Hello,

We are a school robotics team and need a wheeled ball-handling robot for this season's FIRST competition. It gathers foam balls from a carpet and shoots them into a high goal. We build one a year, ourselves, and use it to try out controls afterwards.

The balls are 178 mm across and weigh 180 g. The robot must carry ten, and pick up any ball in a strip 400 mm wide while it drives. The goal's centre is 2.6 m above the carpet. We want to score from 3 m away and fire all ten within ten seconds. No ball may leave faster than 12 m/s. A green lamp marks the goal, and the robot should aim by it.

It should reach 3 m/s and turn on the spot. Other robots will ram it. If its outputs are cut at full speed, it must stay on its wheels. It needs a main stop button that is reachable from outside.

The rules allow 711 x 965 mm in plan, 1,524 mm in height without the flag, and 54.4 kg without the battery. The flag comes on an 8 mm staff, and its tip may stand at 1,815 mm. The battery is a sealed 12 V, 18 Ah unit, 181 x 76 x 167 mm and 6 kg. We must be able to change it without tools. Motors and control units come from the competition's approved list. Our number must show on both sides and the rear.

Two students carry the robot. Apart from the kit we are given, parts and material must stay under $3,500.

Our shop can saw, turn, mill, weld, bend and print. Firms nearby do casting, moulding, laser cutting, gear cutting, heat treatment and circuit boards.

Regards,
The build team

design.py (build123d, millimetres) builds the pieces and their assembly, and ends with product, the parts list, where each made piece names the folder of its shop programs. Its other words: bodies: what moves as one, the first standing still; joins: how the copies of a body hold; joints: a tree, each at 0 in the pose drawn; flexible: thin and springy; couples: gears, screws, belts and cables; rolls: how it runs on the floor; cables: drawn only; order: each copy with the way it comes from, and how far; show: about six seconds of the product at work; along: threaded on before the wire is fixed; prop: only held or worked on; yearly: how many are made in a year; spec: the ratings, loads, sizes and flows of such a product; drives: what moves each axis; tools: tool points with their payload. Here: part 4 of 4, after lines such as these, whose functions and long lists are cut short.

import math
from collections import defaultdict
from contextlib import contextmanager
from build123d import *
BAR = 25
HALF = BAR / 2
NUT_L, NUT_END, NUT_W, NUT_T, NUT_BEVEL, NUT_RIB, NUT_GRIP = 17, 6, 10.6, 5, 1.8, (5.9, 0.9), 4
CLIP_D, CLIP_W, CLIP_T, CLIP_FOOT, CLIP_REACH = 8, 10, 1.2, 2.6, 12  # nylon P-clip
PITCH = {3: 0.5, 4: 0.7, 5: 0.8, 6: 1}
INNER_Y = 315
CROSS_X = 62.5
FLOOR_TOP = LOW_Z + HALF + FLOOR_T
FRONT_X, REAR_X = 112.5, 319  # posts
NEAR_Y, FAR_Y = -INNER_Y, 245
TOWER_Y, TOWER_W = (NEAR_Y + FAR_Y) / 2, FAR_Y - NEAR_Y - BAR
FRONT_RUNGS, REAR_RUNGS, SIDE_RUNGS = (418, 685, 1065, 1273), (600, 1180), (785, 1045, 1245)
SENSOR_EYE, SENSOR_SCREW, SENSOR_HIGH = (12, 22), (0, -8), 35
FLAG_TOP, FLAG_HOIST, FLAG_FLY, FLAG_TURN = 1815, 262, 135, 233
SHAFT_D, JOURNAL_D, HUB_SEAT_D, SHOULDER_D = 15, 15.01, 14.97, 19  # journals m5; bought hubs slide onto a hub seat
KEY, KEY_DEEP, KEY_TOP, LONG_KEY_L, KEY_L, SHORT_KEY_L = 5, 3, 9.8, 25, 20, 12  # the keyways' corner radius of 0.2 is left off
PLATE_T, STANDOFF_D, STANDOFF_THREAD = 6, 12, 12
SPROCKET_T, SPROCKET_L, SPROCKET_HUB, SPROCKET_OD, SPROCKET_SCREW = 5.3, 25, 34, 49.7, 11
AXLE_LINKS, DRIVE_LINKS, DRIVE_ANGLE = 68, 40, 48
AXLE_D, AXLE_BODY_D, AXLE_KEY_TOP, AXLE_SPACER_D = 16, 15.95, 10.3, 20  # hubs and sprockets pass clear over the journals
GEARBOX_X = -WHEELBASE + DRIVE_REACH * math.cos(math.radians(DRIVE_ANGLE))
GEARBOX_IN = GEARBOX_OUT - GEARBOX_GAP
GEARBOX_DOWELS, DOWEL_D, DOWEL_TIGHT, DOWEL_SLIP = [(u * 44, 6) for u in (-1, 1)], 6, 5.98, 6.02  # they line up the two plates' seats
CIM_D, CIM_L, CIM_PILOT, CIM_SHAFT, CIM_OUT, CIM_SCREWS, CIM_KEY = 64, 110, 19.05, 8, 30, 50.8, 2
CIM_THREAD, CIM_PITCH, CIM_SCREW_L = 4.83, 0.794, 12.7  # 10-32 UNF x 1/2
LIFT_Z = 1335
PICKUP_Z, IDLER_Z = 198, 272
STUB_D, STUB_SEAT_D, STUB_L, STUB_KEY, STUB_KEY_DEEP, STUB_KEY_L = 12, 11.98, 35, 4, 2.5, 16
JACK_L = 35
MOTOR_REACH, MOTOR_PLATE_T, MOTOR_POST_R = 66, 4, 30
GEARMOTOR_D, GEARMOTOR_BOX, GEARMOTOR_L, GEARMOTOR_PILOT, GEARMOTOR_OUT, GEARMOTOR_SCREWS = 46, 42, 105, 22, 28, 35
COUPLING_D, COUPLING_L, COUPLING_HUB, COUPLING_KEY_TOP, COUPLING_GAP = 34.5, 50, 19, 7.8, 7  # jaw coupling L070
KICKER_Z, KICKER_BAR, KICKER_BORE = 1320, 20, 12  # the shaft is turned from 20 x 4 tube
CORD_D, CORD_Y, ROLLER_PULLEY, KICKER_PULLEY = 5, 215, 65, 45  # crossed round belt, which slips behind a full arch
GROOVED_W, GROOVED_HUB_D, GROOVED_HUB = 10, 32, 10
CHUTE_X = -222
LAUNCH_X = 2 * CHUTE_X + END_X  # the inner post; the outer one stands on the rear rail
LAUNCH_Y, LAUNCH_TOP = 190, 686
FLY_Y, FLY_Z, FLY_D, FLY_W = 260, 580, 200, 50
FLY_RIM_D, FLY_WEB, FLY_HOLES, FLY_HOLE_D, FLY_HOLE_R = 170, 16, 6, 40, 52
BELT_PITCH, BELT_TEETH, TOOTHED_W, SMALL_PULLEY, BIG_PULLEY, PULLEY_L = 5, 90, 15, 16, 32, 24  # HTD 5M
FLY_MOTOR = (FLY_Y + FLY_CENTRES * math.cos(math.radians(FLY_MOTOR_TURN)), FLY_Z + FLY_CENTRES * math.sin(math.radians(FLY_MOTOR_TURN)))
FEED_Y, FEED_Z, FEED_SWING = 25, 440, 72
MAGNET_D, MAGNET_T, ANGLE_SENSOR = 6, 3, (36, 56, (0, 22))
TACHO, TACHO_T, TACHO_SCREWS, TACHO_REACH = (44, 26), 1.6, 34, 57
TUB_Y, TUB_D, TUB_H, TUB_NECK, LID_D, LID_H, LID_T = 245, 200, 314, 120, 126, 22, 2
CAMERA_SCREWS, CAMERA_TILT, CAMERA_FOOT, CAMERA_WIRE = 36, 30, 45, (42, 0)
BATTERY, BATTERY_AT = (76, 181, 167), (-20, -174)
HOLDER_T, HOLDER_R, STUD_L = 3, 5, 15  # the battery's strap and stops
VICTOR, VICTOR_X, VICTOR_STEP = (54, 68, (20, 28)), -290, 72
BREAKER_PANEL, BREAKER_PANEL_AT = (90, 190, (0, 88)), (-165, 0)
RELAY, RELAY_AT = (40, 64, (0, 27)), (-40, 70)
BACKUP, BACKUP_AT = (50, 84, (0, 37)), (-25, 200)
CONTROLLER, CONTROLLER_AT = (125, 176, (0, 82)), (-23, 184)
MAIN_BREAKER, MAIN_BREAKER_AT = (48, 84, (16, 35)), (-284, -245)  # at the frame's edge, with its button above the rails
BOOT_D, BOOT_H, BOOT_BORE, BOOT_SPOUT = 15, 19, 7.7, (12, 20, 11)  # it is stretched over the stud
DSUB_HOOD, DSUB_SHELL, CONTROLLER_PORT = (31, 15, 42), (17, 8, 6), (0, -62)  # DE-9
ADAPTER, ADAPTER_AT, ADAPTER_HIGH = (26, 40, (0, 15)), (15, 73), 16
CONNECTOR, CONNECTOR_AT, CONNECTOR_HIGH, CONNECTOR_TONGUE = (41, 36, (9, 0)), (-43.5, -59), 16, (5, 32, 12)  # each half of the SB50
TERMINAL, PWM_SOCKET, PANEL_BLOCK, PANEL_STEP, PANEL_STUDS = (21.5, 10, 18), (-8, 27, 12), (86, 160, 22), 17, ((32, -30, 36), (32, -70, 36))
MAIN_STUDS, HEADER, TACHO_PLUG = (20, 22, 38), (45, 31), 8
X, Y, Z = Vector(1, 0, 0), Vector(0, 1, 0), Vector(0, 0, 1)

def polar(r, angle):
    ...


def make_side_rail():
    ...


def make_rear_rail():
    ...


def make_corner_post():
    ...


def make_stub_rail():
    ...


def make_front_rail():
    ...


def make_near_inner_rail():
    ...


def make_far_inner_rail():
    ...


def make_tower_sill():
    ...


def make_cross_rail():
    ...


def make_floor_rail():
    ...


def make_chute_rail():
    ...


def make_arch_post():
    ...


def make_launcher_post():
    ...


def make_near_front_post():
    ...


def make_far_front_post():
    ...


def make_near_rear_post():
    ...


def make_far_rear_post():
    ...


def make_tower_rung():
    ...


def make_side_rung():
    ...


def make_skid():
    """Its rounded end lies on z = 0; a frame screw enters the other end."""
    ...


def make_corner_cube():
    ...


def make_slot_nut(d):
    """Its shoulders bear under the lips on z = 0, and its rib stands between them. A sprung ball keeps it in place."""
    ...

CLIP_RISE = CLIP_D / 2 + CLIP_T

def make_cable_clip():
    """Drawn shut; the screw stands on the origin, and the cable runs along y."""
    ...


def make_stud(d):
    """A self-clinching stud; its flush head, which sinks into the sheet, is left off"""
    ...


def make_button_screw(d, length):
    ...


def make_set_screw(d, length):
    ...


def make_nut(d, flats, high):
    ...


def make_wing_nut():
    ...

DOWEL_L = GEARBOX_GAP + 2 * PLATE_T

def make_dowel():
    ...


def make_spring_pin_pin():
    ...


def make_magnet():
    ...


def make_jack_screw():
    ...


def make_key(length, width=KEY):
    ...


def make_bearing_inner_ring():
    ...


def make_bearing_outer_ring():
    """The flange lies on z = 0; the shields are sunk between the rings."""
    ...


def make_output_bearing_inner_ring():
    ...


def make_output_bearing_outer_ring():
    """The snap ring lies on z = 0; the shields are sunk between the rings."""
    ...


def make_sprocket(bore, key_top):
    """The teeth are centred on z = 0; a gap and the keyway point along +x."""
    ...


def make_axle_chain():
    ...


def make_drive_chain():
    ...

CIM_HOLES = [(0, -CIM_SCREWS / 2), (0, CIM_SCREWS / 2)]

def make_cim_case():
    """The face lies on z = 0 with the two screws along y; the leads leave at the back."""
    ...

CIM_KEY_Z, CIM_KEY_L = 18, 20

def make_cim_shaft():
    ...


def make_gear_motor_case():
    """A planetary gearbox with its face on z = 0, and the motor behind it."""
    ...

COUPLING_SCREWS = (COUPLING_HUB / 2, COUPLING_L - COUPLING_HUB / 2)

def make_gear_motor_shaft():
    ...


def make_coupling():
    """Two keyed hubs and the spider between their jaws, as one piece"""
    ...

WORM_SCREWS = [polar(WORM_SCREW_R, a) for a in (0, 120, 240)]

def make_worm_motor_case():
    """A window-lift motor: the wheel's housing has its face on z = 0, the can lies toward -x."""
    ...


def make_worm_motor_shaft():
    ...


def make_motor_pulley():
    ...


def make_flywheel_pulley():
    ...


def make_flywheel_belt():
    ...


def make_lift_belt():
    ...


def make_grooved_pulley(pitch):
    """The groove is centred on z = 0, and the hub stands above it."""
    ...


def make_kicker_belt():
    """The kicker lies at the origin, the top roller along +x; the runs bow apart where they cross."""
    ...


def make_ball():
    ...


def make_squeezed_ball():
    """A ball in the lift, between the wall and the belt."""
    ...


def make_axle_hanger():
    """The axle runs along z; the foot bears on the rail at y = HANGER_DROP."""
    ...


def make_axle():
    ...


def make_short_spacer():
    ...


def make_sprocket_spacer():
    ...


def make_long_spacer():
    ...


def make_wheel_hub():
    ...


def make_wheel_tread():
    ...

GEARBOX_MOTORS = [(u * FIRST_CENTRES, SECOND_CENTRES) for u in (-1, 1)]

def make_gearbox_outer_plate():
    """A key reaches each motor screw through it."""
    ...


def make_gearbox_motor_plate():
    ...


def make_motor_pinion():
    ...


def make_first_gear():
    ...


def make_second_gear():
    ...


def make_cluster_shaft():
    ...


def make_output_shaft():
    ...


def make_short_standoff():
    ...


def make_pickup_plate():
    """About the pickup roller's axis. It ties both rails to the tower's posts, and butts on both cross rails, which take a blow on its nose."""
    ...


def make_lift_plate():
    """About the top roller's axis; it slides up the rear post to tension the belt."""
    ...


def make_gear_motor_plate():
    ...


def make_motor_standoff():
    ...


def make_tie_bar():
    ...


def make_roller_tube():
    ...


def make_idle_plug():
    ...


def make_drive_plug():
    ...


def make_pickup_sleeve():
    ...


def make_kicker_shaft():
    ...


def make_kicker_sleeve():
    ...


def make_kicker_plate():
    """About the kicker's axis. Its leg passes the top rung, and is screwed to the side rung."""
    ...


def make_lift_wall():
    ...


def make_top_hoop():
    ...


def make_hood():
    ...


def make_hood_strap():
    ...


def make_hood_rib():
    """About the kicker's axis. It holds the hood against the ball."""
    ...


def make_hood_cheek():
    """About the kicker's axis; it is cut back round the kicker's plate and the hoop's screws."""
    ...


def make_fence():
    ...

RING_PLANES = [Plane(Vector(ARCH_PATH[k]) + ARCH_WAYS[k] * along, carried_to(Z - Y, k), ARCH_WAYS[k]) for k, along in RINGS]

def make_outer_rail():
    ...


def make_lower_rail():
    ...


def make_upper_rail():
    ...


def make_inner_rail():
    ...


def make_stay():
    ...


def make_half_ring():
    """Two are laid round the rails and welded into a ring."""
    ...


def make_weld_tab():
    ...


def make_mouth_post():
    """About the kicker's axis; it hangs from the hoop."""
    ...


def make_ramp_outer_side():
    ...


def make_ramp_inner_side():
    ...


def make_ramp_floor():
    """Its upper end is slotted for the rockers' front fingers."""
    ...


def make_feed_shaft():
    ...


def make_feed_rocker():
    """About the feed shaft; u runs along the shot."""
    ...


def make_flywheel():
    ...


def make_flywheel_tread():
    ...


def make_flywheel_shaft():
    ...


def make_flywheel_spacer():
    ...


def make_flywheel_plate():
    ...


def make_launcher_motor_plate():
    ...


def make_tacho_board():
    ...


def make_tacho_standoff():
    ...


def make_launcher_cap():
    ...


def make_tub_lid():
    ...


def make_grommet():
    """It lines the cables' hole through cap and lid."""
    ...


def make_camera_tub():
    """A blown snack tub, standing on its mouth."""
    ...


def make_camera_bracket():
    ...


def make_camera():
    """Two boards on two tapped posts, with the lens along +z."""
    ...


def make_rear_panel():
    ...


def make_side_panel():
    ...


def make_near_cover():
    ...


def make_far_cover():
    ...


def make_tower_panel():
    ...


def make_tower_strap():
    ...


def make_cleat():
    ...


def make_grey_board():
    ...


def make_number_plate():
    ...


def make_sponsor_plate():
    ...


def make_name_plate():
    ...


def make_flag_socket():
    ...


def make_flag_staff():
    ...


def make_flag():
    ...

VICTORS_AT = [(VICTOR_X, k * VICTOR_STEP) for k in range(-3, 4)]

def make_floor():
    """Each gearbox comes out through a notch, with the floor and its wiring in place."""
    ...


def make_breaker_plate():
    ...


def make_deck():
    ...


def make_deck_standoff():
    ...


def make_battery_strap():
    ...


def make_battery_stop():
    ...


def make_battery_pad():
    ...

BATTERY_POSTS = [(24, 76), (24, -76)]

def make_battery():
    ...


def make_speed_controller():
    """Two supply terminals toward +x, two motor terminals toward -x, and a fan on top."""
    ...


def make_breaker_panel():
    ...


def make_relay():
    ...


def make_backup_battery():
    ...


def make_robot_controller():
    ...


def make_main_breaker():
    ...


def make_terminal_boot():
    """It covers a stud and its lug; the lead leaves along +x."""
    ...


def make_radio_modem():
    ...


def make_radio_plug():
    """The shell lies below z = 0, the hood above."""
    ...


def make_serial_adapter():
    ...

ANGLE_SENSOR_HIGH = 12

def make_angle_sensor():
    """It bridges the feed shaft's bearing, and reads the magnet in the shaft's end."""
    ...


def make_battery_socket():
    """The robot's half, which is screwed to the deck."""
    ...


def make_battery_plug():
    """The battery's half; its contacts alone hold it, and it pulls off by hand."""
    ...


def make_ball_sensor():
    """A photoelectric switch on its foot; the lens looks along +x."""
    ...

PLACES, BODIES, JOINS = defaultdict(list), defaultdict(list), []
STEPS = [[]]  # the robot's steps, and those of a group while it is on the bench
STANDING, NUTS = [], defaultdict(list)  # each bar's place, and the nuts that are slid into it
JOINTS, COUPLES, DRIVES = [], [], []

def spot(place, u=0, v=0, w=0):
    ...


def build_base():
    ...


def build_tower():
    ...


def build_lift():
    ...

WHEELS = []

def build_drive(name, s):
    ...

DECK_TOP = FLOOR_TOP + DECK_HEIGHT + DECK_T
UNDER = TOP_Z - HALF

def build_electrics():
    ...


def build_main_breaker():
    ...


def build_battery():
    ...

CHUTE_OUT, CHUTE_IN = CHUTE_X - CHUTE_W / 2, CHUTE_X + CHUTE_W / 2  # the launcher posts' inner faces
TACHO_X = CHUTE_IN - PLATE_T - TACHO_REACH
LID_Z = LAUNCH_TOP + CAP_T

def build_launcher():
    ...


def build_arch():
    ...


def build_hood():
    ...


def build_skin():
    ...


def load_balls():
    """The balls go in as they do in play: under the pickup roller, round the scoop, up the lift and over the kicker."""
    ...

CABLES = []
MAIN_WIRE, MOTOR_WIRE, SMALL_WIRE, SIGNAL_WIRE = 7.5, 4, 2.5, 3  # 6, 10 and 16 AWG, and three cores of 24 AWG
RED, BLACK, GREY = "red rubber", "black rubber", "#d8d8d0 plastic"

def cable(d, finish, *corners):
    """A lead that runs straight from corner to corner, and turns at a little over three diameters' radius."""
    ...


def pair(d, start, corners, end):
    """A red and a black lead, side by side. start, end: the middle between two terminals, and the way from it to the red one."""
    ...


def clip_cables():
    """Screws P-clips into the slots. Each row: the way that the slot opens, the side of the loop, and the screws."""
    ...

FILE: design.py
def lay_cables():
    floor = lambda at, u, v, w: Vector(at[0] + u, at[1] + v, FLOOR_TOP + w)
    deck = lambda at, u, v, w: Vector(at[0] + u, at[1] + v, DECK_TOP + w)

    minus, plus = [floor(BATTERY_AT, u + 6, v, BATTERY[2] + 7) for u, v in BATTERY_POSTS]
    plug = lambda u, v: deck(CONNECTOR_AT, CONNECTOR[0] * (0.5 + u), v * 12, CONNECTOR_HIGH / 2)
    studs = [Vector(*MAIN_BREAKER_AT, UNDER) + (BOOT_SPOUT[1], v * MAIN_STUDS[0], MAIN_STUDS[1] + BOOT_SPOUT[2]) for v in (-1, 1)]
    bus, ground = [floor(BREAKER_PANEL_AT, *stud) for stud in PANEL_STUDS]
    cable(MAIN_WIRE, RED, plus, plus + X * 56, (plus.X + 56, plug(1, 1).Y, plus.Z), plug(1, 1) + X * 48, plug(1, 1))
    cable(MAIN_WIRE, BLACK, minus, minus + X * 42, plug(1, -1) + X * 34, plug(1, -1))
    cable(MAIN_WIRE, RED, plug(-1, 1), (-112, plug(-1, 1).Y, plug(-1, 1).Z), (-150, -100, 262), (-150, studs[0].Y, 262), (-190, studs[0].Y, studs[0].Z), studs[0])
    cable(MAIN_WIRE, RED, studs[1], (-215, studs[1].Y, studs[1].Z), (-185, -170, 262), (-185, -60, 225), (bus.X, bus.Y, 190), bus)
    cable(MAIN_WIRE, BLACK, plug(-1, -1), (ground.X, plug(-1, -1).Y, plug(-1, -1).Z), ground)

    outlet = lambda side, k: floor(BREAKER_PANEL_AT, side * PANEL_BLOCK[0] / 2, k * PANEL_STEP, 14)
    header = lambda side, v: deck(CONTROLLER_AT, side * HEADER[0], v, HEADER[1])
    outputs = []
    for k, at in enumerate(VICTORS_AT, -3):
        for s, finish in ((1, RED), (-1, BLACK)):
            start, end = outlet(-1, k) + Y * 3.5 * s, floor(at, TERMINAL[0] + 4, s * TERMINAL[1], 14)
            lane = start.X - 46 + 10 * abs(k) + math.copysign(2.3, k) * s
            cable(MOTOR_WIRE, finish, start, (lane + 15 * (k == 0), start.Y, start.Z), (lane, end.Y, end.Z), end)
        start, end = header(-1, 9 * k - 20), floor(at, *PWM_SOCKET)
        cable(SMALL_WIRE, GREY, start, start + Z * 15, (end.X, end.Y, start.Z + 15), end)
        outputs.append((floor(at, -TERMINAL[0], 0, TERMINAL[2]), Y * TERMINAL[1]))

    riser, post, tips = VICTOR_X - 24, CROSS_X + BAR, Z * 4
    for s in (-1, 1):
        for (u, v), k, y, z in zip(GEARBOX_MOTORS, (3, 2), (111, 92), (200, 168)):
            pair(MOTOR_WIRE, outputs[3 + s * k], [(riser, s * k * VICTOR_STEP, z), (riser, s * y, z), (GEARBOX_X + u, s * y, z)],
                ((GEARBOX_X + u, s * (GEARBOX_IN - PLATE_T - CIM_L), z), tips))
    can_x, can_y = REAR_X - GEARMOTOR_D / 2 + 2, TOWER_W / 2 + MOTOR_REACH + GEARMOTOR_L - 12
    low, lane = UNDER - CLIP_RISE, CROSS_X + CLIP_REACH  # where the clips hold the pairs
    climb, rung = Vector(FRONT_X - HALF - CLIP_RISE, NEAR_Y + CLIP_REACH), Vector(0, NEAR_Y - HALF - CLIP_RISE, SIDE_RUNGS[-1] - CLIP_REACH)
    pair(MOTOR_WIRE, outputs[2], [(riser, -VICTOR_STEP, low - 8), (-270, -CLIP_REACH, low), (lane, -CLIP_REACH, low), (lane, -258, low), (post, -290, low),
        (post, -290, 600), climb + Z * 635, climb + Z * 1175, rung + X * post, rung + X * 272, (272, rung.Y, LIFT_Z - 8), (272, TOWER_Y - can_y, LIFT_Z)],
        ((can_x, TOWER_Y - can_y, LIFT_Z), Y * 4))
    pair(MOTOR_WIRE, outputs[3], [(riser, 0, 259), (-135, 70, 269), (LAUNCH_X + CLIP_REACH, 110, low), (LAUNCH_X + CLIP_REACH, FLY_MOTOR[0], low),
        (40, FLY_MOTOR[0], low), (40, *FLY_MOTOR)], ((LAUNCH_X + HALF + PLATE_T + CIM_L, *FLY_MOTOR), Y * 4))
    pair(MOTOR_WIRE, outputs[4], [(riser, VICTOR_STEP, low - 8), (-285, CLIP_REACH, low), (lane, CLIP_REACH, low), (lane, INNER_Y + CLIP_REACH, low),
        (240, INNER_Y + CLIP_REACH, low), (260, TOWER_Y + can_y, PICKUP_Z)], ((can_x, TOWER_Y + can_y, PICKUP_Z), Y * 4))

    pair(SMALL_WIRE, (outlet(1, 4), Y * 3.5), [], (floor(RELAY_AT, -19, 0, 14), Y * 6))
    pair(SMALL_WIRE, (floor(RELAY_AT, -10, -12, 22), X * 4), [(-50, 58, 180), (-60, -70, 180), (-85, -126, 180), (-85, -126, FEED_Z - 26), (-103, -112, FEED_Z - 26)],
        ((CHUTE_IN + 21, FEED_Y - 118, FEED_Z - 26), X * 4))
    pair(SMALL_WIRE, (outlet(1, -4), Y * 3.5), [(-106, -68, 112), (-106, -40, 150), (-106, 118, 150), (-106, 118, 213)],
        (deck(CONTROLLER_AT, -61, -66, 12), Y * 4))
    pair(SMALL_WIRE, (floor(BACKUP_AT, 12, 0, 34), Y * 3), [(-13, 200, 150), (58, 200, 150), (58, 200, 213)], (deck(CONTROLLER_AT, 61, 16, 12), Y * 3))
    start, end = [spot(place, w=DSUB_HOOD[2]) for place in PLACES["Radio plug"]]
    cable(6, GREY, start, start + X * 24, (start.X + 24, start.Y, end.Z + 30), end + Z * 30, end)
    cable(SMALL_WIRE, GREY, header(1, -54), header(1, -54) + Z * 14, (56, 110, 246), (56, 70, 112), floor(RELAY_AT, 19, 0, 14))

    def to_controller(v, *corners):
        cable(SIGNAL_WIRE, BLACK, *corners, header(1, v) + Z * 62, header(1, v))

    entry, shot, full = [[spot(place, -2, SENSOR_EYE[0], SENSOR_HIGH + w) for w in (0, 15)] for place in PLACES["Ball sensor"]]
    to_controller(24, *entry, (entry[1].X, 280, entry[1].Z), (post, 280, 345), (50, 225, 325))
    to_controller(-18, *shot, (-80, shot[1].Y, shot[1].Z), (-80, shot[1].Y, 320))
    rung, drop = Vector(FRONT_X - HALF - CLIP_RISE, 0, FRONT_RUNGS[-1] - CLIP_REACH), Vector(FRONT_X - CLIP_REACH, FAR_Y + HALF + CLIP_RISE)
    to_controller(36, *full, full[1] + (0, 40, -10), rung, rung + Y * drop.Y, drop + Z * 1220, drop + Z * 370, (50, 240, 335))
    start = spot(PLACES["Angle sensor"][0], w=ANGLE_SENSOR_HIGH)
    to_controller(-42, start, start - X * 12, start + (-12, -45, -20), (-300, -30, 340), (-80, -30, 340), (-60, 90, 330))
    held = Vector(LAUNCH_X + HALF + CLIP_RISE, LAUNCH_Y - CLIP_REACH)
    down_post = lambda top, k: [held + (*polar(2, 120 * k), z) for z in (top, 492)] + [(-82, 170 - 7 * k, 460), (-82, 170 - 7 * k, 345 - 10 * k)]
    plug = Vector(TACHO_X, FLY_Y, FLY_Z + FLY_HOLE_R - TACHO_PLUG)
    to_controller(0, plug, plug + X * 36, (-145, 312, 620), (-84, 312, 620), *down_post(606, 0))
    hole = Vector(CHUTE_X + CAMERA_WIRE[0], TUB_Y + CAMERA_WIRE[1], LID_Z)

    def from_camera(k):
        s = 2 * k - 3
        board, way = PLACES["Camera"][0] * Pos(10 * s, 28.5, 12), hole + X * 1.7 * s
        return [board.position, spot(board, 0, 14), way + Z * 50, way - Z * (34 - 4 * s), (-145, 316, 645 + 4 * s), (-84, 316, 645 + 4 * s), *down_post(630 + 6 * s, k)]

    serial, link = [deck(ADAPTER_AT, u, 0, ADAPTER_HIGH) for u in (-6, 6)]
    cable(SIGNAL_WIRE, BLACK, *from_camera(1), serial + Z * 100, serial)
    cable(SIGNAL_WIRE, GREY, link, link + Z * 35, header(1, -30) + Z * 20, header(1, -30))
    cable(SMALL_WIRE, RED, *from_camera(2), header(-1, 30) + Z * 62, header(-1, 30))


def with_nuts(steps):
    """Each bar gets its slot nuts on the bench, before it goes in."""
    axes = {copy: (list(plane.z_dir), length) for copy, plane, length in STANDING}
    for s in steps:
        copy = s.get("put", [None])[0]
        if copy in NUTS:
            yield {"group": copy.lower(), "steps": [{"put": [copy]}, {"put": NUTS[copy], "from": axes[copy][0], "travel": axes[copy][1] + 10}]}
            s = {**s, "put": ["@" + copy.lower()]}
        yield s


build_base()
build_tower()
build_lift()
build_drive("right", -1)
build_drive("left", 1)
build_launcher()
clip_cables()
build_electrics()
build_main_breaker()
build_arch()
build_hood()
build_battery()
build_skin()
load_balls()
lay_cables()


def copies(name, piece):
    return [place * piece for place in PLACES[name]]


if __name__ == "__main__":
    assembly = Compound(children=[
        *copies("Rear rail", make_rear_rail()),  # Rear rail
        *copies("Corner cube", make_corner_cube()),  # Corner cube
        *copies("Side rail", make_side_rail()),  # Side rail
        *copies("Near inner rail", make_near_inner_rail()),  # Near inner rail
        *copies("Stub rail", make_stub_rail()),  # Stub rail
        *copies("Front rail", make_front_rail()),  # Front rail
        *copies("Far inner rail", make_far_inner_rail()),  # Far inner rail
        *copies("Cross rail", make_cross_rail()),  # Cross rail
        *copies("Tower sill", make_tower_sill()),  # Tower sill
        *copies("Floor rail", make_floor_rail()),  # Floor rail
        *copies("Skid", make_skid()),  # Skid
        *copies("Corner post", make_corner_post()),  # Corner post
        *copies("Chute rail", make_chute_rail()),  # Chute rail
        *copies("Near front post", make_near_front_post()),  # Near front post
        *copies("Near rear post", make_near_rear_post()),  # Near rear post
        *copies("Far front post", make_far_front_post()),  # Far front post
        *copies("Far rear post", make_far_rear_post()),  # Far rear post
        *copies("Side rung", make_side_rung()),  # Side rung
        *copies("Tower rung", make_tower_rung()),  # Tower rung
        *copies("Lift wall", make_lift_wall()),  # Lift wall
        *copies("Fence", make_fence()),  # Fence
        *copies("Weld tab", make_weld_tab()),  # Weld tab
        *copies("Ball sensor", make_ball_sensor()),  # Ball sensor
        *copies("Roller tube", make_roller_tube()),  # Roller tube
        *copies("Idle plug", make_idle_plug()),  # Idle plug
        *copies("Drive plug", make_drive_plug()),  # Drive plug
        *copies("Pickup sleeve", make_pickup_sleeve()),  # Pickup sleeve
        *copies("Pickup plate", make_pickup_plate()),  # Pickup plate
        *copies("Bearing outer ring", make_bearing_outer_ring()),  # Bearing outer ring
        *copies("Bearing inner ring", make_bearing_inner_ring()),  # Bearing inner ring
        *copies("Motor standoff", make_motor_standoff()),  # Motor standoff
        *copies("Tie bar", make_tie_bar()),  # Tie bar
        *copies("Coupling", make_coupling()),  # Coupling
        *copies("Gear motor plate", make_gear_motor_plate()),  # Gear motor plate
        *copies("Pickup motor", make_gear_motor_case()),  # Pickup motor
        *copies("Pickup motor shaft", make_gear_motor_shaft()),  # Pickup motor shaft
        *copies("Jack nut", make_nut(6, 10, 5.2)),  # Jack nut
        *copies("Jack screw", make_jack_screw()),  # Jack screw
        *copies("Lift plate", make_lift_plate()),  # Lift plate
        *copies("Lift motor", make_gear_motor_case()),  # Lift motor
        *copies("Lift motor shaft", make_gear_motor_shaft()),  # Lift motor shaft
        *copies("Lift belt", make_lift_belt()),  # Lift belt
        *copies("Roller pulley", make_grooved_pulley(ROLLER_PULLEY)),  # Roller pulley
        *copies("Kicker shaft", make_kicker_shaft()),  # Kicker shaft
        *copies("Kicker sleeve", make_kicker_sleeve()),  # Kicker sleeve
        *copies("Kicker pulley", make_grooved_pulley(KICKER_PULLEY)),  # Kicker pulley
        *copies("Kicker plate", make_kicker_plate()),  # Kicker plate
        *copies("Kicker belt", make_kicker_belt()),  # Kicker belt
        *copies("Axle", make_axle()),  # Axle
        *copies("Wheel hub", make_wheel_hub()),  # Wheel hub
        *copies("Wheel tread", make_wheel_tread()),  # Wheel tread
        *copies("Long spacer", make_long_spacer()),  # Long spacer
        *copies("Sprocket", make_sprocket(AXLE_D, AXLE_KEY_TOP)),  # Sprocket
        *copies("Short spacer", make_short_spacer()),  # Short spacer
        *copies("Axle hanger", make_axle_hanger()),  # Axle hanger
        *copies("Sprocket spacer", make_sprocket_spacer()),  # Sprocket spacer
        *copies("Gearbox motor plate", make_gearbox_motor_plate()),  # Gearbox motor plate
        *copies("CIM motor", make_cim_case()),  # CIM motor
        *copies("CIM shaft", make_cim_shaft()),  # CIM shaft
        *copies("Motor pinion", make_motor_pinion()),  # Motor pinion
        *copies("Output shaft", make_output_shaft()),  # Output shaft
        *copies("Cluster shaft", make_cluster_shaft()),  # Cluster shaft
        *copies("First gear", make_first_gear()),  # First gear
        *copies("Second gear", make_second_gear()),  # Second gear
        *copies("Gearbox outer plate", make_gearbox_outer_plate()),  # Gearbox outer plate
        *copies("Short standoff", make_short_standoff()),  # Short standoff
        *copies("Dowel", make_dowel()),  # Dowel
        *copies("Output bearing outer ring", make_output_bearing_outer_ring()),  # Output bearing outer ring
        *copies("Output bearing inner ring", make_output_bearing_inner_ring()),  # Output bearing inner ring
        *copies("Drive sprocket", make_sprocket(SHAFT_D, KEY_TOP)),  # Drive sprocket
        *copies("Axle chain", make_axle_chain()),  # Axle chain
        *copies("Drive chain", make_drive_chain()),  # Drive chain
        *copies("Floor", make_floor()),  # Floor
        *copies("Speed controller", make_speed_controller()),  # Speed controller
        *copies("Breaker panel", make_breaker_panel()),  # Breaker panel
        *copies("Relay", make_relay()),  # Relay
        *copies("Backup battery", make_backup_battery()),  # Backup battery
        *copies("Deck standoff", make_deck_standoff()),  # Deck standoff
        *copies("Deck", make_deck()),  # Deck
        *copies("Robot controller", make_robot_controller()),  # Robot controller
        *copies("Main breaker stop button", make_main_breaker()),  # Main breaker stop button
        *copies("Radio modem", make_radio_modem()),  # Radio modem
        *copies("Radio plug", make_radio_plug()),  # Radio plug
        *copies("Serial adapter", make_serial_adapter()),  # Serial adapter
        *copies("Battery socket", make_battery_socket()),  # Battery socket
        *copies("Battery plug", make_battery_plug()),  # Battery plug
        *copies("Breaker plate", make_breaker_plate()),  # Breaker plate
        *copies("Terminal boot", make_terminal_boot()),  # Terminal boot
        *copies("Launcher post", make_launcher_post()),  # Launcher post
        *copies("Arch post", make_arch_post()),  # Arch post
        *copies("Ramp floor", make_ramp_floor()),  # Ramp floor
        *copies("Ramp outer side", make_ramp_outer_side()),  # Ramp outer side
        *copies("Ramp inner side", make_ramp_inner_side()),  # Ramp inner side
        *copies("Feed shaft", make_feed_shaft()),  # Feed shaft
        *copies("Feed rocker", make_feed_rocker()),  # Feed rocker
        *copies("Magnet", make_magnet()),  # Magnet
        *copies("Angle sensor", make_angle_sensor()),  # Angle sensor
        *copies("Spring pin", make_spring_pin_pin()),  # Spring pin
        *copies("Feeder motor", make_worm_motor_case()),  # Feeder motor
        *copies("Feeder motor shaft", make_worm_motor_shaft()),  # Feeder motor shaft
        *copies("Flywheel shaft", make_flywheel_shaft()),  # Flywheel shaft
        *copies("Flywheel", make_flywheel()),  # Flywheel
        *copies("Flywheel tread", make_flywheel_tread()),  # Flywheel tread
        *copies("Flywheel spacer", make_flywheel_spacer()),  # Flywheel spacer
        *copies("Flywheel plate", make_flywheel_plate()),  # Flywheel plate
        *copies("Tacho board", make_tacho_board()),  # Tacho board
        *copies("Tacho standoff", make_tacho_standoff()),  # Tacho standoff
        *copies("Flywheel pulley", make_flywheel_pulley()),  # Flywheel pulley
        *copies("Launcher motor plate", make_launcher_motor_plate()),  # Launcher motor plate
        *copies("Motor pulley", make_motor_pulley()),  # Motor pulley
        *copies("Flywheel belt", make_flywheel_belt()),  # Flywheel belt
        *copies("Launcher cap", make_launcher_cap()),  # Launcher cap
        *copies("Tub lid", make_tub_lid()),  # Tub lid
        *copies("Grommet", make_grommet()),  # Grommet
        *copies("Camera bracket", make_camera_bracket()),  # Camera bracket
        *copies("Camera", make_camera()),  # Camera
        *copies("Camera tub", make_camera_tub()),  # Camera tub
        *copies("Top hoop", make_top_hoop()),  # Top hoop
        *copies("Mouth post", make_mouth_post()),  # Mouth post
        *copies("Outer rail", make_outer_rail()),  # Outer rail
        *copies("Lower rail", make_lower_rail()),  # Lower rail
        *copies("Upper rail", make_upper_rail()),  # Upper rail
        *copies("Inner rail", make_inner_rail()),  # Inner rail
        *copies("Half ring", make_half_ring()),  # Half ring
        *copies("Stay", make_stay()),  # Stay
        *copies("Hood", make_hood()),  # Hood
        *copies("Hood strap", make_hood_strap()),  # Hood strap
        *copies("Hood rib", make_hood_rib()),  # Hood rib
        *copies("Hood cheek", make_hood_cheek()),  # Hood cheek
        *copies("Battery stop", make_battery_stop()),  # Battery stop
        *copies("Battery", make_battery()),  # Battery
        *copies("Battery strap", make_battery_strap()),  # Battery strap
        *copies("Battery pad", make_battery_pad()),  # Battery pad
        *copies("Rear panel", make_rear_panel()),  # Rear panel
        *copies("Side panel", make_side_panel()),  # Side panel
        *copies("Number plate", make_number_plate()),  # Number plate
        *copies("Sponsor plate", make_sponsor_plate()),  # Sponsor plate
        *copies("Name plate", make_name_plate()),  # Name plate
        *copies("Near cover", make_near_cover()),  # Near cover
        *copies("Far cover", make_far_cover()),  # Far cover
        *copies("Tower panel", make_tower_panel()),  # Tower panel
        *copies("Tower strap", make_tower_strap()),  # Tower strap
        *copies("Grey board", make_grey_board()),  # Grey board
        *copies("Cleat", make_cleat()),  # Cleat
        *copies("Flag socket", make_flag_socket()),  # Flag socket
        *copies("Flag staff", make_flag_staff()),  # Flag staff
        *copies("Flag", make_flag()),  # Flag
        *copies("Orange ball", make_ball()),  # Orange ball
        *copies("Green ball", make_ball()),  # Green ball
        *copies("Purple ball", make_ball()),  # Purple ball
        *copies("Black ball", make_ball()),  # Black ball
        *copies("Red ball", make_squeezed_ball()),  # Red ball
        *copies("Key 2x20", make_key(20, 2)),  # Key 2x20
        *copies("Key 4x16", make_key(16, 4)),  # Key 4x16
        *copies("Key 5x12", make_key(12, 5)),  # Key 5x12
        *copies("Key 5x20", make_key(20, 5)),  # Key 5x20
        *copies("Key 5x25", make_key(25, 5)),  # Key 5x25
        *copies("Lock nut M4", make_nut(4, 7, 5)),  # Lock nut M4
        *copies("Lock nut M5", make_nut(5, 8, 6.2)),  # Lock nut M5
        *copies("Wing nut", make_wing_nut()),  # Wing nut
        *copies("Stud M4", make_stud(4)),  # Stud M4
        *copies("Stud M5", make_stud(5)),  # Stud M5
        *copies("Cable clip", make_cable_clip()),  # Cable clip
        *copies("Motor screw", make_button_screw(CIM_THREAD, CIM_SCREW_L)),  # Motor screw
        *copies("Screw M3x12", make_button_screw(3, 12)),  # Screw M3x12
        *copies("Screw M3x8", make_button_screw(3, 8)),  # Screw M3x8
        *copies("Screw M4x10", make_button_screw(4, 10)),  # Screw M4x10
        *copies("Screw M4x14", make_button_screw(4, 14)),  # Screw M4x14
        *copies("Screw M5x10", make_button_screw(5, 10)),  # Screw M5x10
        *copies("Screw M5x12", make_button_screw(5, 12)),  # Screw M5x12
        *copies("Screw M5x16", make_button_screw(5, 16)),  # Screw M5x16
        *copies("Screw M5x8", make_button_screw(5, 8)),  # Screw M5x8
        *copies("Screw M6x10", make_button_screw(6, 10)),  # Screw M6x10
        *copies("Screw M6x12", make_button_screw(6, 12)),  # Screw M6x12
        *copies("Screw M6x16", make_button_screw(6, 16)),  # Screw M6x16
        *copies("Screw M6x30", make_button_screw(6, 30)),  # Screw M6x30
        *copies("Set screw M4", make_set_screw(4, 6)),  # Set screw M4
        *copies("Set screw M5", make_set_screw(5, 6)),  # Set screw M5
        *copies("Slot nut M4", make_slot_nut(4)),  # Slot nut M4
        *copies("Slot nut M5", make_slot_nut(5)),  # Slot nut M5
        *copies("Slot nut M6", make_slot_nut(6)),  # Slot nut M6
    ])


def made(material, finish, *names):
    return {name: {"folder": name.lower().replace(" ", "_"), "material": material, "finish": finish} for name in names}


def bought(what, material, finish, grams, threads=()):
    return {"bought": what, "material": material, "finish": finish, "grams": grams, **({"threads": list(threads)} if threads else {})}


def thread(d, start, end, male=False, pitch=None):
    return {"male": male, "d": d, "pitch": pitch or PITCH[d], "from": list(start), "to": list(end)}


def face_threads(d, points, pitch=None):
    return [thread(d, (u, v, 0), (u, v, -9), pitch=pitch) for u, v in points]


CIM = "CIM brushed DC motor 12 V 337 W, 5300 rpm, 2.4 N m stall"
PICKUP_MOTOR = "planetary gear motor 46 mm, 12 V 150 W, 8:1, 1900 rpm, 3 N m stall"
LIFT_MOTOR = "planetary gear motor 46 mm, 12 V 150 W, 30:1, 500 rpm, 12 N m stall"
FEEDER_MOTOR = "window-lift worm gear motor 12 V 22 W, 80 rpm, 10 N m stall"  # its shaft is drilled for the spring pin in place
BEARING = "flanged ball bearing F6902-2Z C3, 15 x 28 x 7"  # C3, as both rings are pressed in the gearboxes
OUTPUT_BEARING = "ball bearing 6202-2ZNR C3 with snap ring, 15 x 35 x 11"
FLAG = "alliance flag on its staff"
SPROCKET_THREAD = [thread(5, (SPROCKET_HUB / 2, 0, SPROCKET_SCREW), (AXLE_KEY_TOP, 0, SPROCKET_SCREW))]
GEARMOTOR_THREADS = face_threads(4, [(u * GEARMOTOR_SCREWS / 2, 0) for u in (-1, 1)])

product = {
    "name": "FIRST competition ball-handling robot, wheeled",
    "yearly": 1,
    "pieces": {
        **made("aluminium 6063-T6", "aluminium", "Side rail", "Rear rail", "Corner post", "Stub rail", "Front rail", "Near inner rail", "Far inner rail",
            "Tower sill",
               "Cross rail", "Floor rail", "Chute rail", "Arch post", "Launcher post", "Near front post", "Far front post", "Near rear post",
               "Far rear post", "Tower rung", "Side rung"),
        **made("aluminium 6061-T6", "aluminium", "Axle hanger", "Short spacer", "Sprocket spacer", "Long spacer", "Wheel hub", "Gearbox outer plate",
            "Gearbox motor plate",
               "Short standoff", "Pickup plate", "Lift plate", "Gear motor plate", "Motor standoff", "Tie bar", "Roller tube", "Idle plug", "Drive plug", "Weld tab",
               "Kicker shaft", "Kicker plate", "Hood rib", "Feed shaft", "Feed rocker", "Flywheel", "Flywheel spacer", "Flywheel plate",
               "Launcher motor plate", "Flag socket", "Deck standoff"),
        **made("aluminium 5052-H32", "aluminium", "Floor", "Top hoop", "Mouth post", "Hood strap", "Tower strap", "Ramp outer side", "Ramp inner side",
            "Ramp floor",
               "Launcher cap", "Camera bracket", "Battery strap", "Battery stop", "Cleat", "Breaker plate"),
        **made("aluminium 6061-T4", "aluminium", "Outer rail", "Lower rail", "Upper rail", "Inner rail", "Half ring", "Stay", "Fence"),
        **made("aluminium 7075-T6", "aluminium", "Axle"),
        **made("PA6", "black plastic", "Skid"),
        **made("steel C45", "steel", "Output shaft"),
        **made("aluminium 6061-T6", "aluminium", "Flywheel shaft"),
        **made("alloy steel 42CrMo4", "steel", "Motor pinion", "First gear", "Second gear", "Cluster shaft"),
        **made("rubber NR", "black rubber", "Wheel tread", "Flywheel tread"),
        **made("foam", "black rubber", "Battery pad"),
        **made("PC", "clear", "Lift wall", "Hood", "Hood cheek", "Rear panel", "Side panel", "Near cover", "Far cover", "Tower panel"),
        **made("ABS", "white plastic", "Number plate", "Sponsor plate", "Name plate", "Deck"),
        **made("ABS", "#7c7d84 plastic", "Grey board"),
        **made("FR4", "green plastic", "Tacho board"),
        # Screws and set screws that have no lock nut are bought with a nylon locking patch, DIN 267-28, which their names leave out
        **{name: {"bought": "ISO7380 " + name.split()[1]} for name in PLACES if name.startswith("Screw")},
        **{f"Set screw M{d}": {"bought": f"ISO4026 M{d}x6"} for d in (4, 5)},
        **{f"Slot nut M{d}": bought(f"T-slot nut for profile, slot 6, M{d}, drop-in with ball, steel", "mild steel", "zinc steel", grams,
            [thread(d, (0, 0, NUT_RIB[1]), (0, 0, -NUT_T))]) for d, grams in ((4, 6.8), (5, 6.4), (6, 6.1))},
        **{f"Lock nut M{d}": {"bought": f"ISO10511 M{d}"} for d in (4, 5)},
        **{f"Stud M{d}": {"bought": f"STUD M{d}x{STUD_L}"} for d in (4, 5)},
        **{f"Key {w}x{n}": bought(f"parallel key DIN6885 A {w} x {w} x {n}", "steel C45", "steel", round(w * w * n * 0.0075, 1)) for w,
            n in ((KEY, LONG_KEY_L), (KEY, KEY_L), (KEY, SHORT_KEY_L), (STUB_KEY, STUB_KEY_L), (CIM_KEY, CIM_KEY_L))},
        **{f"{colour.title()} ball": {**bought(f"foam game ball 178 mm, {colour}", "foam", shade + " plastic", 180), "prop": True}
           for colour, shade in (("orange", "#ff8a14"), ("green", "#1fb585"), ("purple", "#6428b8"), ("red", "#f0442c"), ("black", "#2a2727"))},
        "Motor screw": bought("button head socket screw 10-32 UNF x 1/2", "steel", "blackened steel", 2.4,
            [thread(CIM_THREAD, (0, 0, 0), (0, 0, -CIM_SCREW_L), True, CIM_PITCH)]),
        "Cable clip": bought("nylon P-clip 8 mm, 10 wide, M4, black", "PA6", "black plastic", 0.75),
        "Jack screw": {"bought": f"ISO4017 M6x{JACK_L}"},
        "Jack nut": {"bought": "ISO4032 M6"},
        "Corner cube": bought("three-way corner cube for 25 mm T-slot bar", "aluminium", "aluminium", 25),
        "Bearing outer ring": bought(BEARING, "bearing steel", "steel", 12),
        "Bearing inner ring": bought(BEARING, "bearing steel", "steel", 6),
        "Output bearing outer ring": bought(OUTPUT_BEARING, "bearing steel", "steel", 32),
        "Output bearing inner ring": bought(OUTPUT_BEARING, "bearing steel", "steel", 15),
        "Dowel": {"bought": f"ISO2338 {DOWEL_D}x{DOWEL_L}"},
        "Wing nut": {"bought": "DIN315 M5"},
        "Magnet": {"bought": f"MAGNET {MAGNET_D}x{MAGNET_T}"},  # magnetised across its diameter
        "Spring pin": {**bought("slotted spring pin ISO 8752 3 x 20, heavy duty, 6.32 kN", "spring steel", "oiled spring steel", 0.662), "flexible": True},
        "Sprocket": bought("sprocket 06B-1, 15 teeth, bore 16, keyway 5, aluminium", "aluminium 7075", "aluminium", 57, SPROCKET_THREAD),
        "Drive sprocket": bought("sprocket 06B-1, 15 teeth, bore 15, keyway 5", "steel C45", "steel", 160, SPROCKET_THREAD),
        "Coupling": bought("jaw coupling L070, aluminium hubs, Hytrel spider, 13 N m, bores 12, keyways 4", "aluminium", "aluminium", 105,
            [thread(5, (COUPLING_D / 2, 0, z), (COUPLING_KEY_TOP, 0, z)) for z in COUPLING_SCREWS]),
        **{name: bought(f"pulley for round belt 5 mm, pitch diameter {pitch}, bore 20", "aluminium 6061", "aluminium", grams,
            [thread(5, (GROOVED_HUB_D / 2, 0, (GROOVED_W + GROOVED_HUB) / 2), (KICKER_BAR / 2, 0, (GROOVED_W + GROOVED_HUB) / 2))])
           for name, pitch, grams in (("Roller pulley", ROLLER_PULLEY, 93), ("Kicker pulley", KICKER_PULLEY, 46))},
        "Kicker belt": bought("round polyurethane drive belt 5 mm, 85 Shore A, welded to 570 long", "TPU", "#d8d4c4 rubber", 13),
        "Axle chain": bought(f"roller chain 06B-1, simplex, {AXLE_LINKS} pitches", "steel", "blackened steel", 265),
        "Drive chain": bought(f"roller chain 06B-1, simplex, {DRIVE_LINKS} pitches", "steel", "blackened steel", 156),
        "CIM motor": bought(CIM, "steel", "black paint", 1230, face_threads(CIM_THREAD, CIM_HOLES, CIM_PITCH)),
        "CIM shaft": bought(CIM, "steel", "steel", 50),
        "Pickup motor": bought(PICKUP_MOTOR, "steel", "nickel", 430, GEARMOTOR_THREADS),
        "Pickup motor shaft": bought(PICKUP_MOTOR, "steel", "steel", 45),
        "Lift motor": bought(LIFT_MOTOR, "steel", "nickel", 480, GEARMOTOR_THREADS),
        "Lift motor shaft": bought(LIFT_MOTOR, "steel", "steel", 45),
        "Feeder motor": bought(FEEDER_MOTOR, "steel", "black paint", 480, face_threads(5, WORM_SCREWS)),
        "Feeder motor shaft": bought(FEEDER_MOTOR, "steel", "steel", 35),
        "Motor pulley": bought("timing pulley HTD 5M, 16 teeth, 15 mm belt, bore 8, keyway", "aluminium 6061", "aluminium", 24,
            [thread(4, (10, 0, 3), (5, 0, 3))]),
        "Flywheel pulley": bought("timing pulley HTD 5M, 32 teeth, 15 mm belt, bore 15, keyway", "aluminium 6061", "aluminium", 95,
            [thread(4, (16, 0, 3), (KEY_TOP, 0, 3))]),
        "Flywheel belt": bought(f"timing belt HTD 5M, 5 mm pitch, {TOOTHED_W} wide, {BELT_TEETH * BELT_PITCH} long", "rubber", "black rubber", 27),
        "Lift belt": bought("conveyor belt, coated fabric, 460 wide, laced, with two K6 guide strips", "fabric", "#ece8dc plastic", 1060),
        "Pickup sleeve": bought("foam rubber tube 65 x 70", "foam", "#77756f rubber", 50),
        "Kicker sleeve": bought("rubber roller sleeve 20 x 40, 40 long", "rubber", "black rubber", 42),
        "Tub lid": bought("snap lid 120 mm for a snack tub", "PP", "#2340c8 plastic", 35),  # sold plain; its three holes are drilled through the cap
        "Camera tub": bought("snack tub 200 x 314, PET", "PET", "clear", 190),
        "Grommet": bought("rubber grommet, bore 7, for a 12 mm hole", "rubber", "black rubber", 0.9),
        "Camera": bought("CMUcam2 colour tracking camera 7.2 V 1.5 W", "FR4", "black plastic", 45, [thread(3, (0, v, 0), (0, v, 7)) for v in (-24, 24)]),
        # The tacho's standoffs are sold 60 long, and are faced down to set the sensor's gap
        "Tacho standoff": bought(f"hexagon standoff M3 x {TACHO_REACH}, female-female", "aluminium", "aluminium", 3,
            [thread(3, (0, 0, 0), (0, 0, 10)), thread(3, (0, 0, TACHO_REACH), (0, 0, TACHO_REACH - 10))]),
        "Ball sensor": bought("photoelectric sensor 5 V 25 mA, diffuse, NPN, range set from 30 to 800 mm", "ABS", "yellow plastic", 30),
        "Flag staff": bought(FLAG, "fibreglass", "white plastic", 30),
        "Flag": bought(FLAG, "fabric", "#1c48e0 plastic", 10),
        "Battery": bought("sealed lead-acid battery 12 V 18 Ah", "ABS", "#38393b plastic", 6000),
        "Battery socket": bought("SB50 battery connector, 50 A, on the robot's leads", "PC", "red plastic", 45),
        "Battery plug": bought("SB50 battery connector, 50 A, on the battery's leads", "PC", "red plastic", 45),
        "Terminal boot": bought("insulating boot for an 8 mm stud and its lug", "rubber", "red rubber", 4),
        "Radio plug": bought("D-sub plug DE-9 in its hood, on the radio's lead", "ABS", "#b8b8b0 plastic", 18),
        "Serial adapter": bought("TTL to RS-232 adapter 5 V 10 mA", "ABS", "black plastic", 12),
        "Angle sensor": bought("contactless Hall angle sensor 5 V 15 mA, analogue output", "PBT", "black plastic", 20),
        "Main breaker stop button": bought("main circuit breaker 120 A with red stop button", "PBT", "#3a1714 plastic", 150),
        "Breaker panel": bought("breaker panel 12 V with self-resetting breakers 5 x 40 A, 2 x 30 A, 2 x 20 A and ground bar", "PBT", "#8c2420 plastic", 520),
        "Speed controller": bought("Victor 884 speed controller 12 V 40 A, with fan", "ABS", "#22242c plastic", 115),
        "Relay": bought("Spike H-bridge relay module 12 V 20 A", "ABS", "#2850b4 plastic", 55),
        "Backup battery": bought("NiCd backup pack 7.2 V 0.7 Ah in its holder", "ABS", "#2850b4 plastic", 160),
        "Robot controller": bought("IFI FRC robot controller 12 V 5 W", "ABS", "black plastic", 360),
        "Radio modem": bought("radio modem 900 MHz with aerial, 12 V 2 W", "ABS", "black plastic", 140),
    },
    "bodies": {"frame": [], **{body: members for body, members in BODIES.items() if body != "frame"}},
    "joins": JOINS,
    "joints": JOINTS,
    "couples": COUPLES,
    "drives": DRIVES,  # rated: the lasting torque; peak: the stall torque, less the gearing's losses; speed: with no load
    "tools": [{"on": "Half ring-5", "at": list(RING_PLANES[2].origin), "payload_kg": 1.8}],

    # Rails: 12 V from the 18 Ah battery, through the SB50 plug and the 120 A main breaker, whose button stops everything, to the
    #   breaker panel (6 AWG). 7.2 V, 1 A from the backup pack and 5 V, 0.12 A from the controller's regulator. The frame carries no current.
    # Four drive motors and the flywheel motor: each a 40 A breaker, a Victor 884 and a 10 AWG pair. These Victors have their jumpers on
    #   coast, so that the robot rolls to rest on all its wheels when the outputs are turned off.
    # Lift motor (up the front post) and pickup motor: each a 30 A breaker, a Victor 884 and a 10 AWG pair.
    # Feeder motor: a 20 A breaker, the Spike relay and a 16 AWG pair; its worm is its brake. Controller: a 20 A breaker, a 16 AWG pair.
    # Each Victor and the relay take a three-core lead from the controller; a Victor's fan hangs on its own supply terminals.
    # Three ball sensors and the tacho board: a three-core lead each to a digital input and its 5 V; the feeder's angle sensor: one to an analogue input.
    # Camera: a two-core lead to the 7.2 V of a pulse output, and a three-core serial lead through the adapter to the controller's TTL port.
    # Radio: the nine-core lead, which also feeds it. The controller ramps the drive to 3 m/s2, half of what would lift the wheels at one end.
    #   For control trials with people about, it holds the drive's outputs to 40%.
    "cables": CABLES,
    "rolls": {"along": [1, 0, 0], "wheels": WHEELS},
    "order": list(with_nuts(STEPS[0])),
    "show": [{"move": {"roll": 500, "pickup": 1080, "lift": 720}, "seconds": 2.5}, {"move": {"flywheel": 1080}, "seconds": 1.5},
             {"move": {"flywheel": 1980, "feeder": FEED_SWING}, "seconds": 1, "steady": True},
             {"move": {"flywheel": 2880, "feeder": 0, "lift": 1440}, "seconds": 1, "steady": True}],
    "spec": {"size": [711, 965, FLAG_TOP], "volts": 12,  # the season's limit in plan, and the flag's tip
             "grams": 62200,  # estimated: the season's limit of 54.4 kg, with the battery and ten balls
             "loads": [{"joint": drive["joint"], "newton_metres": drive["rated"]} for drive in DRIVES]},
}
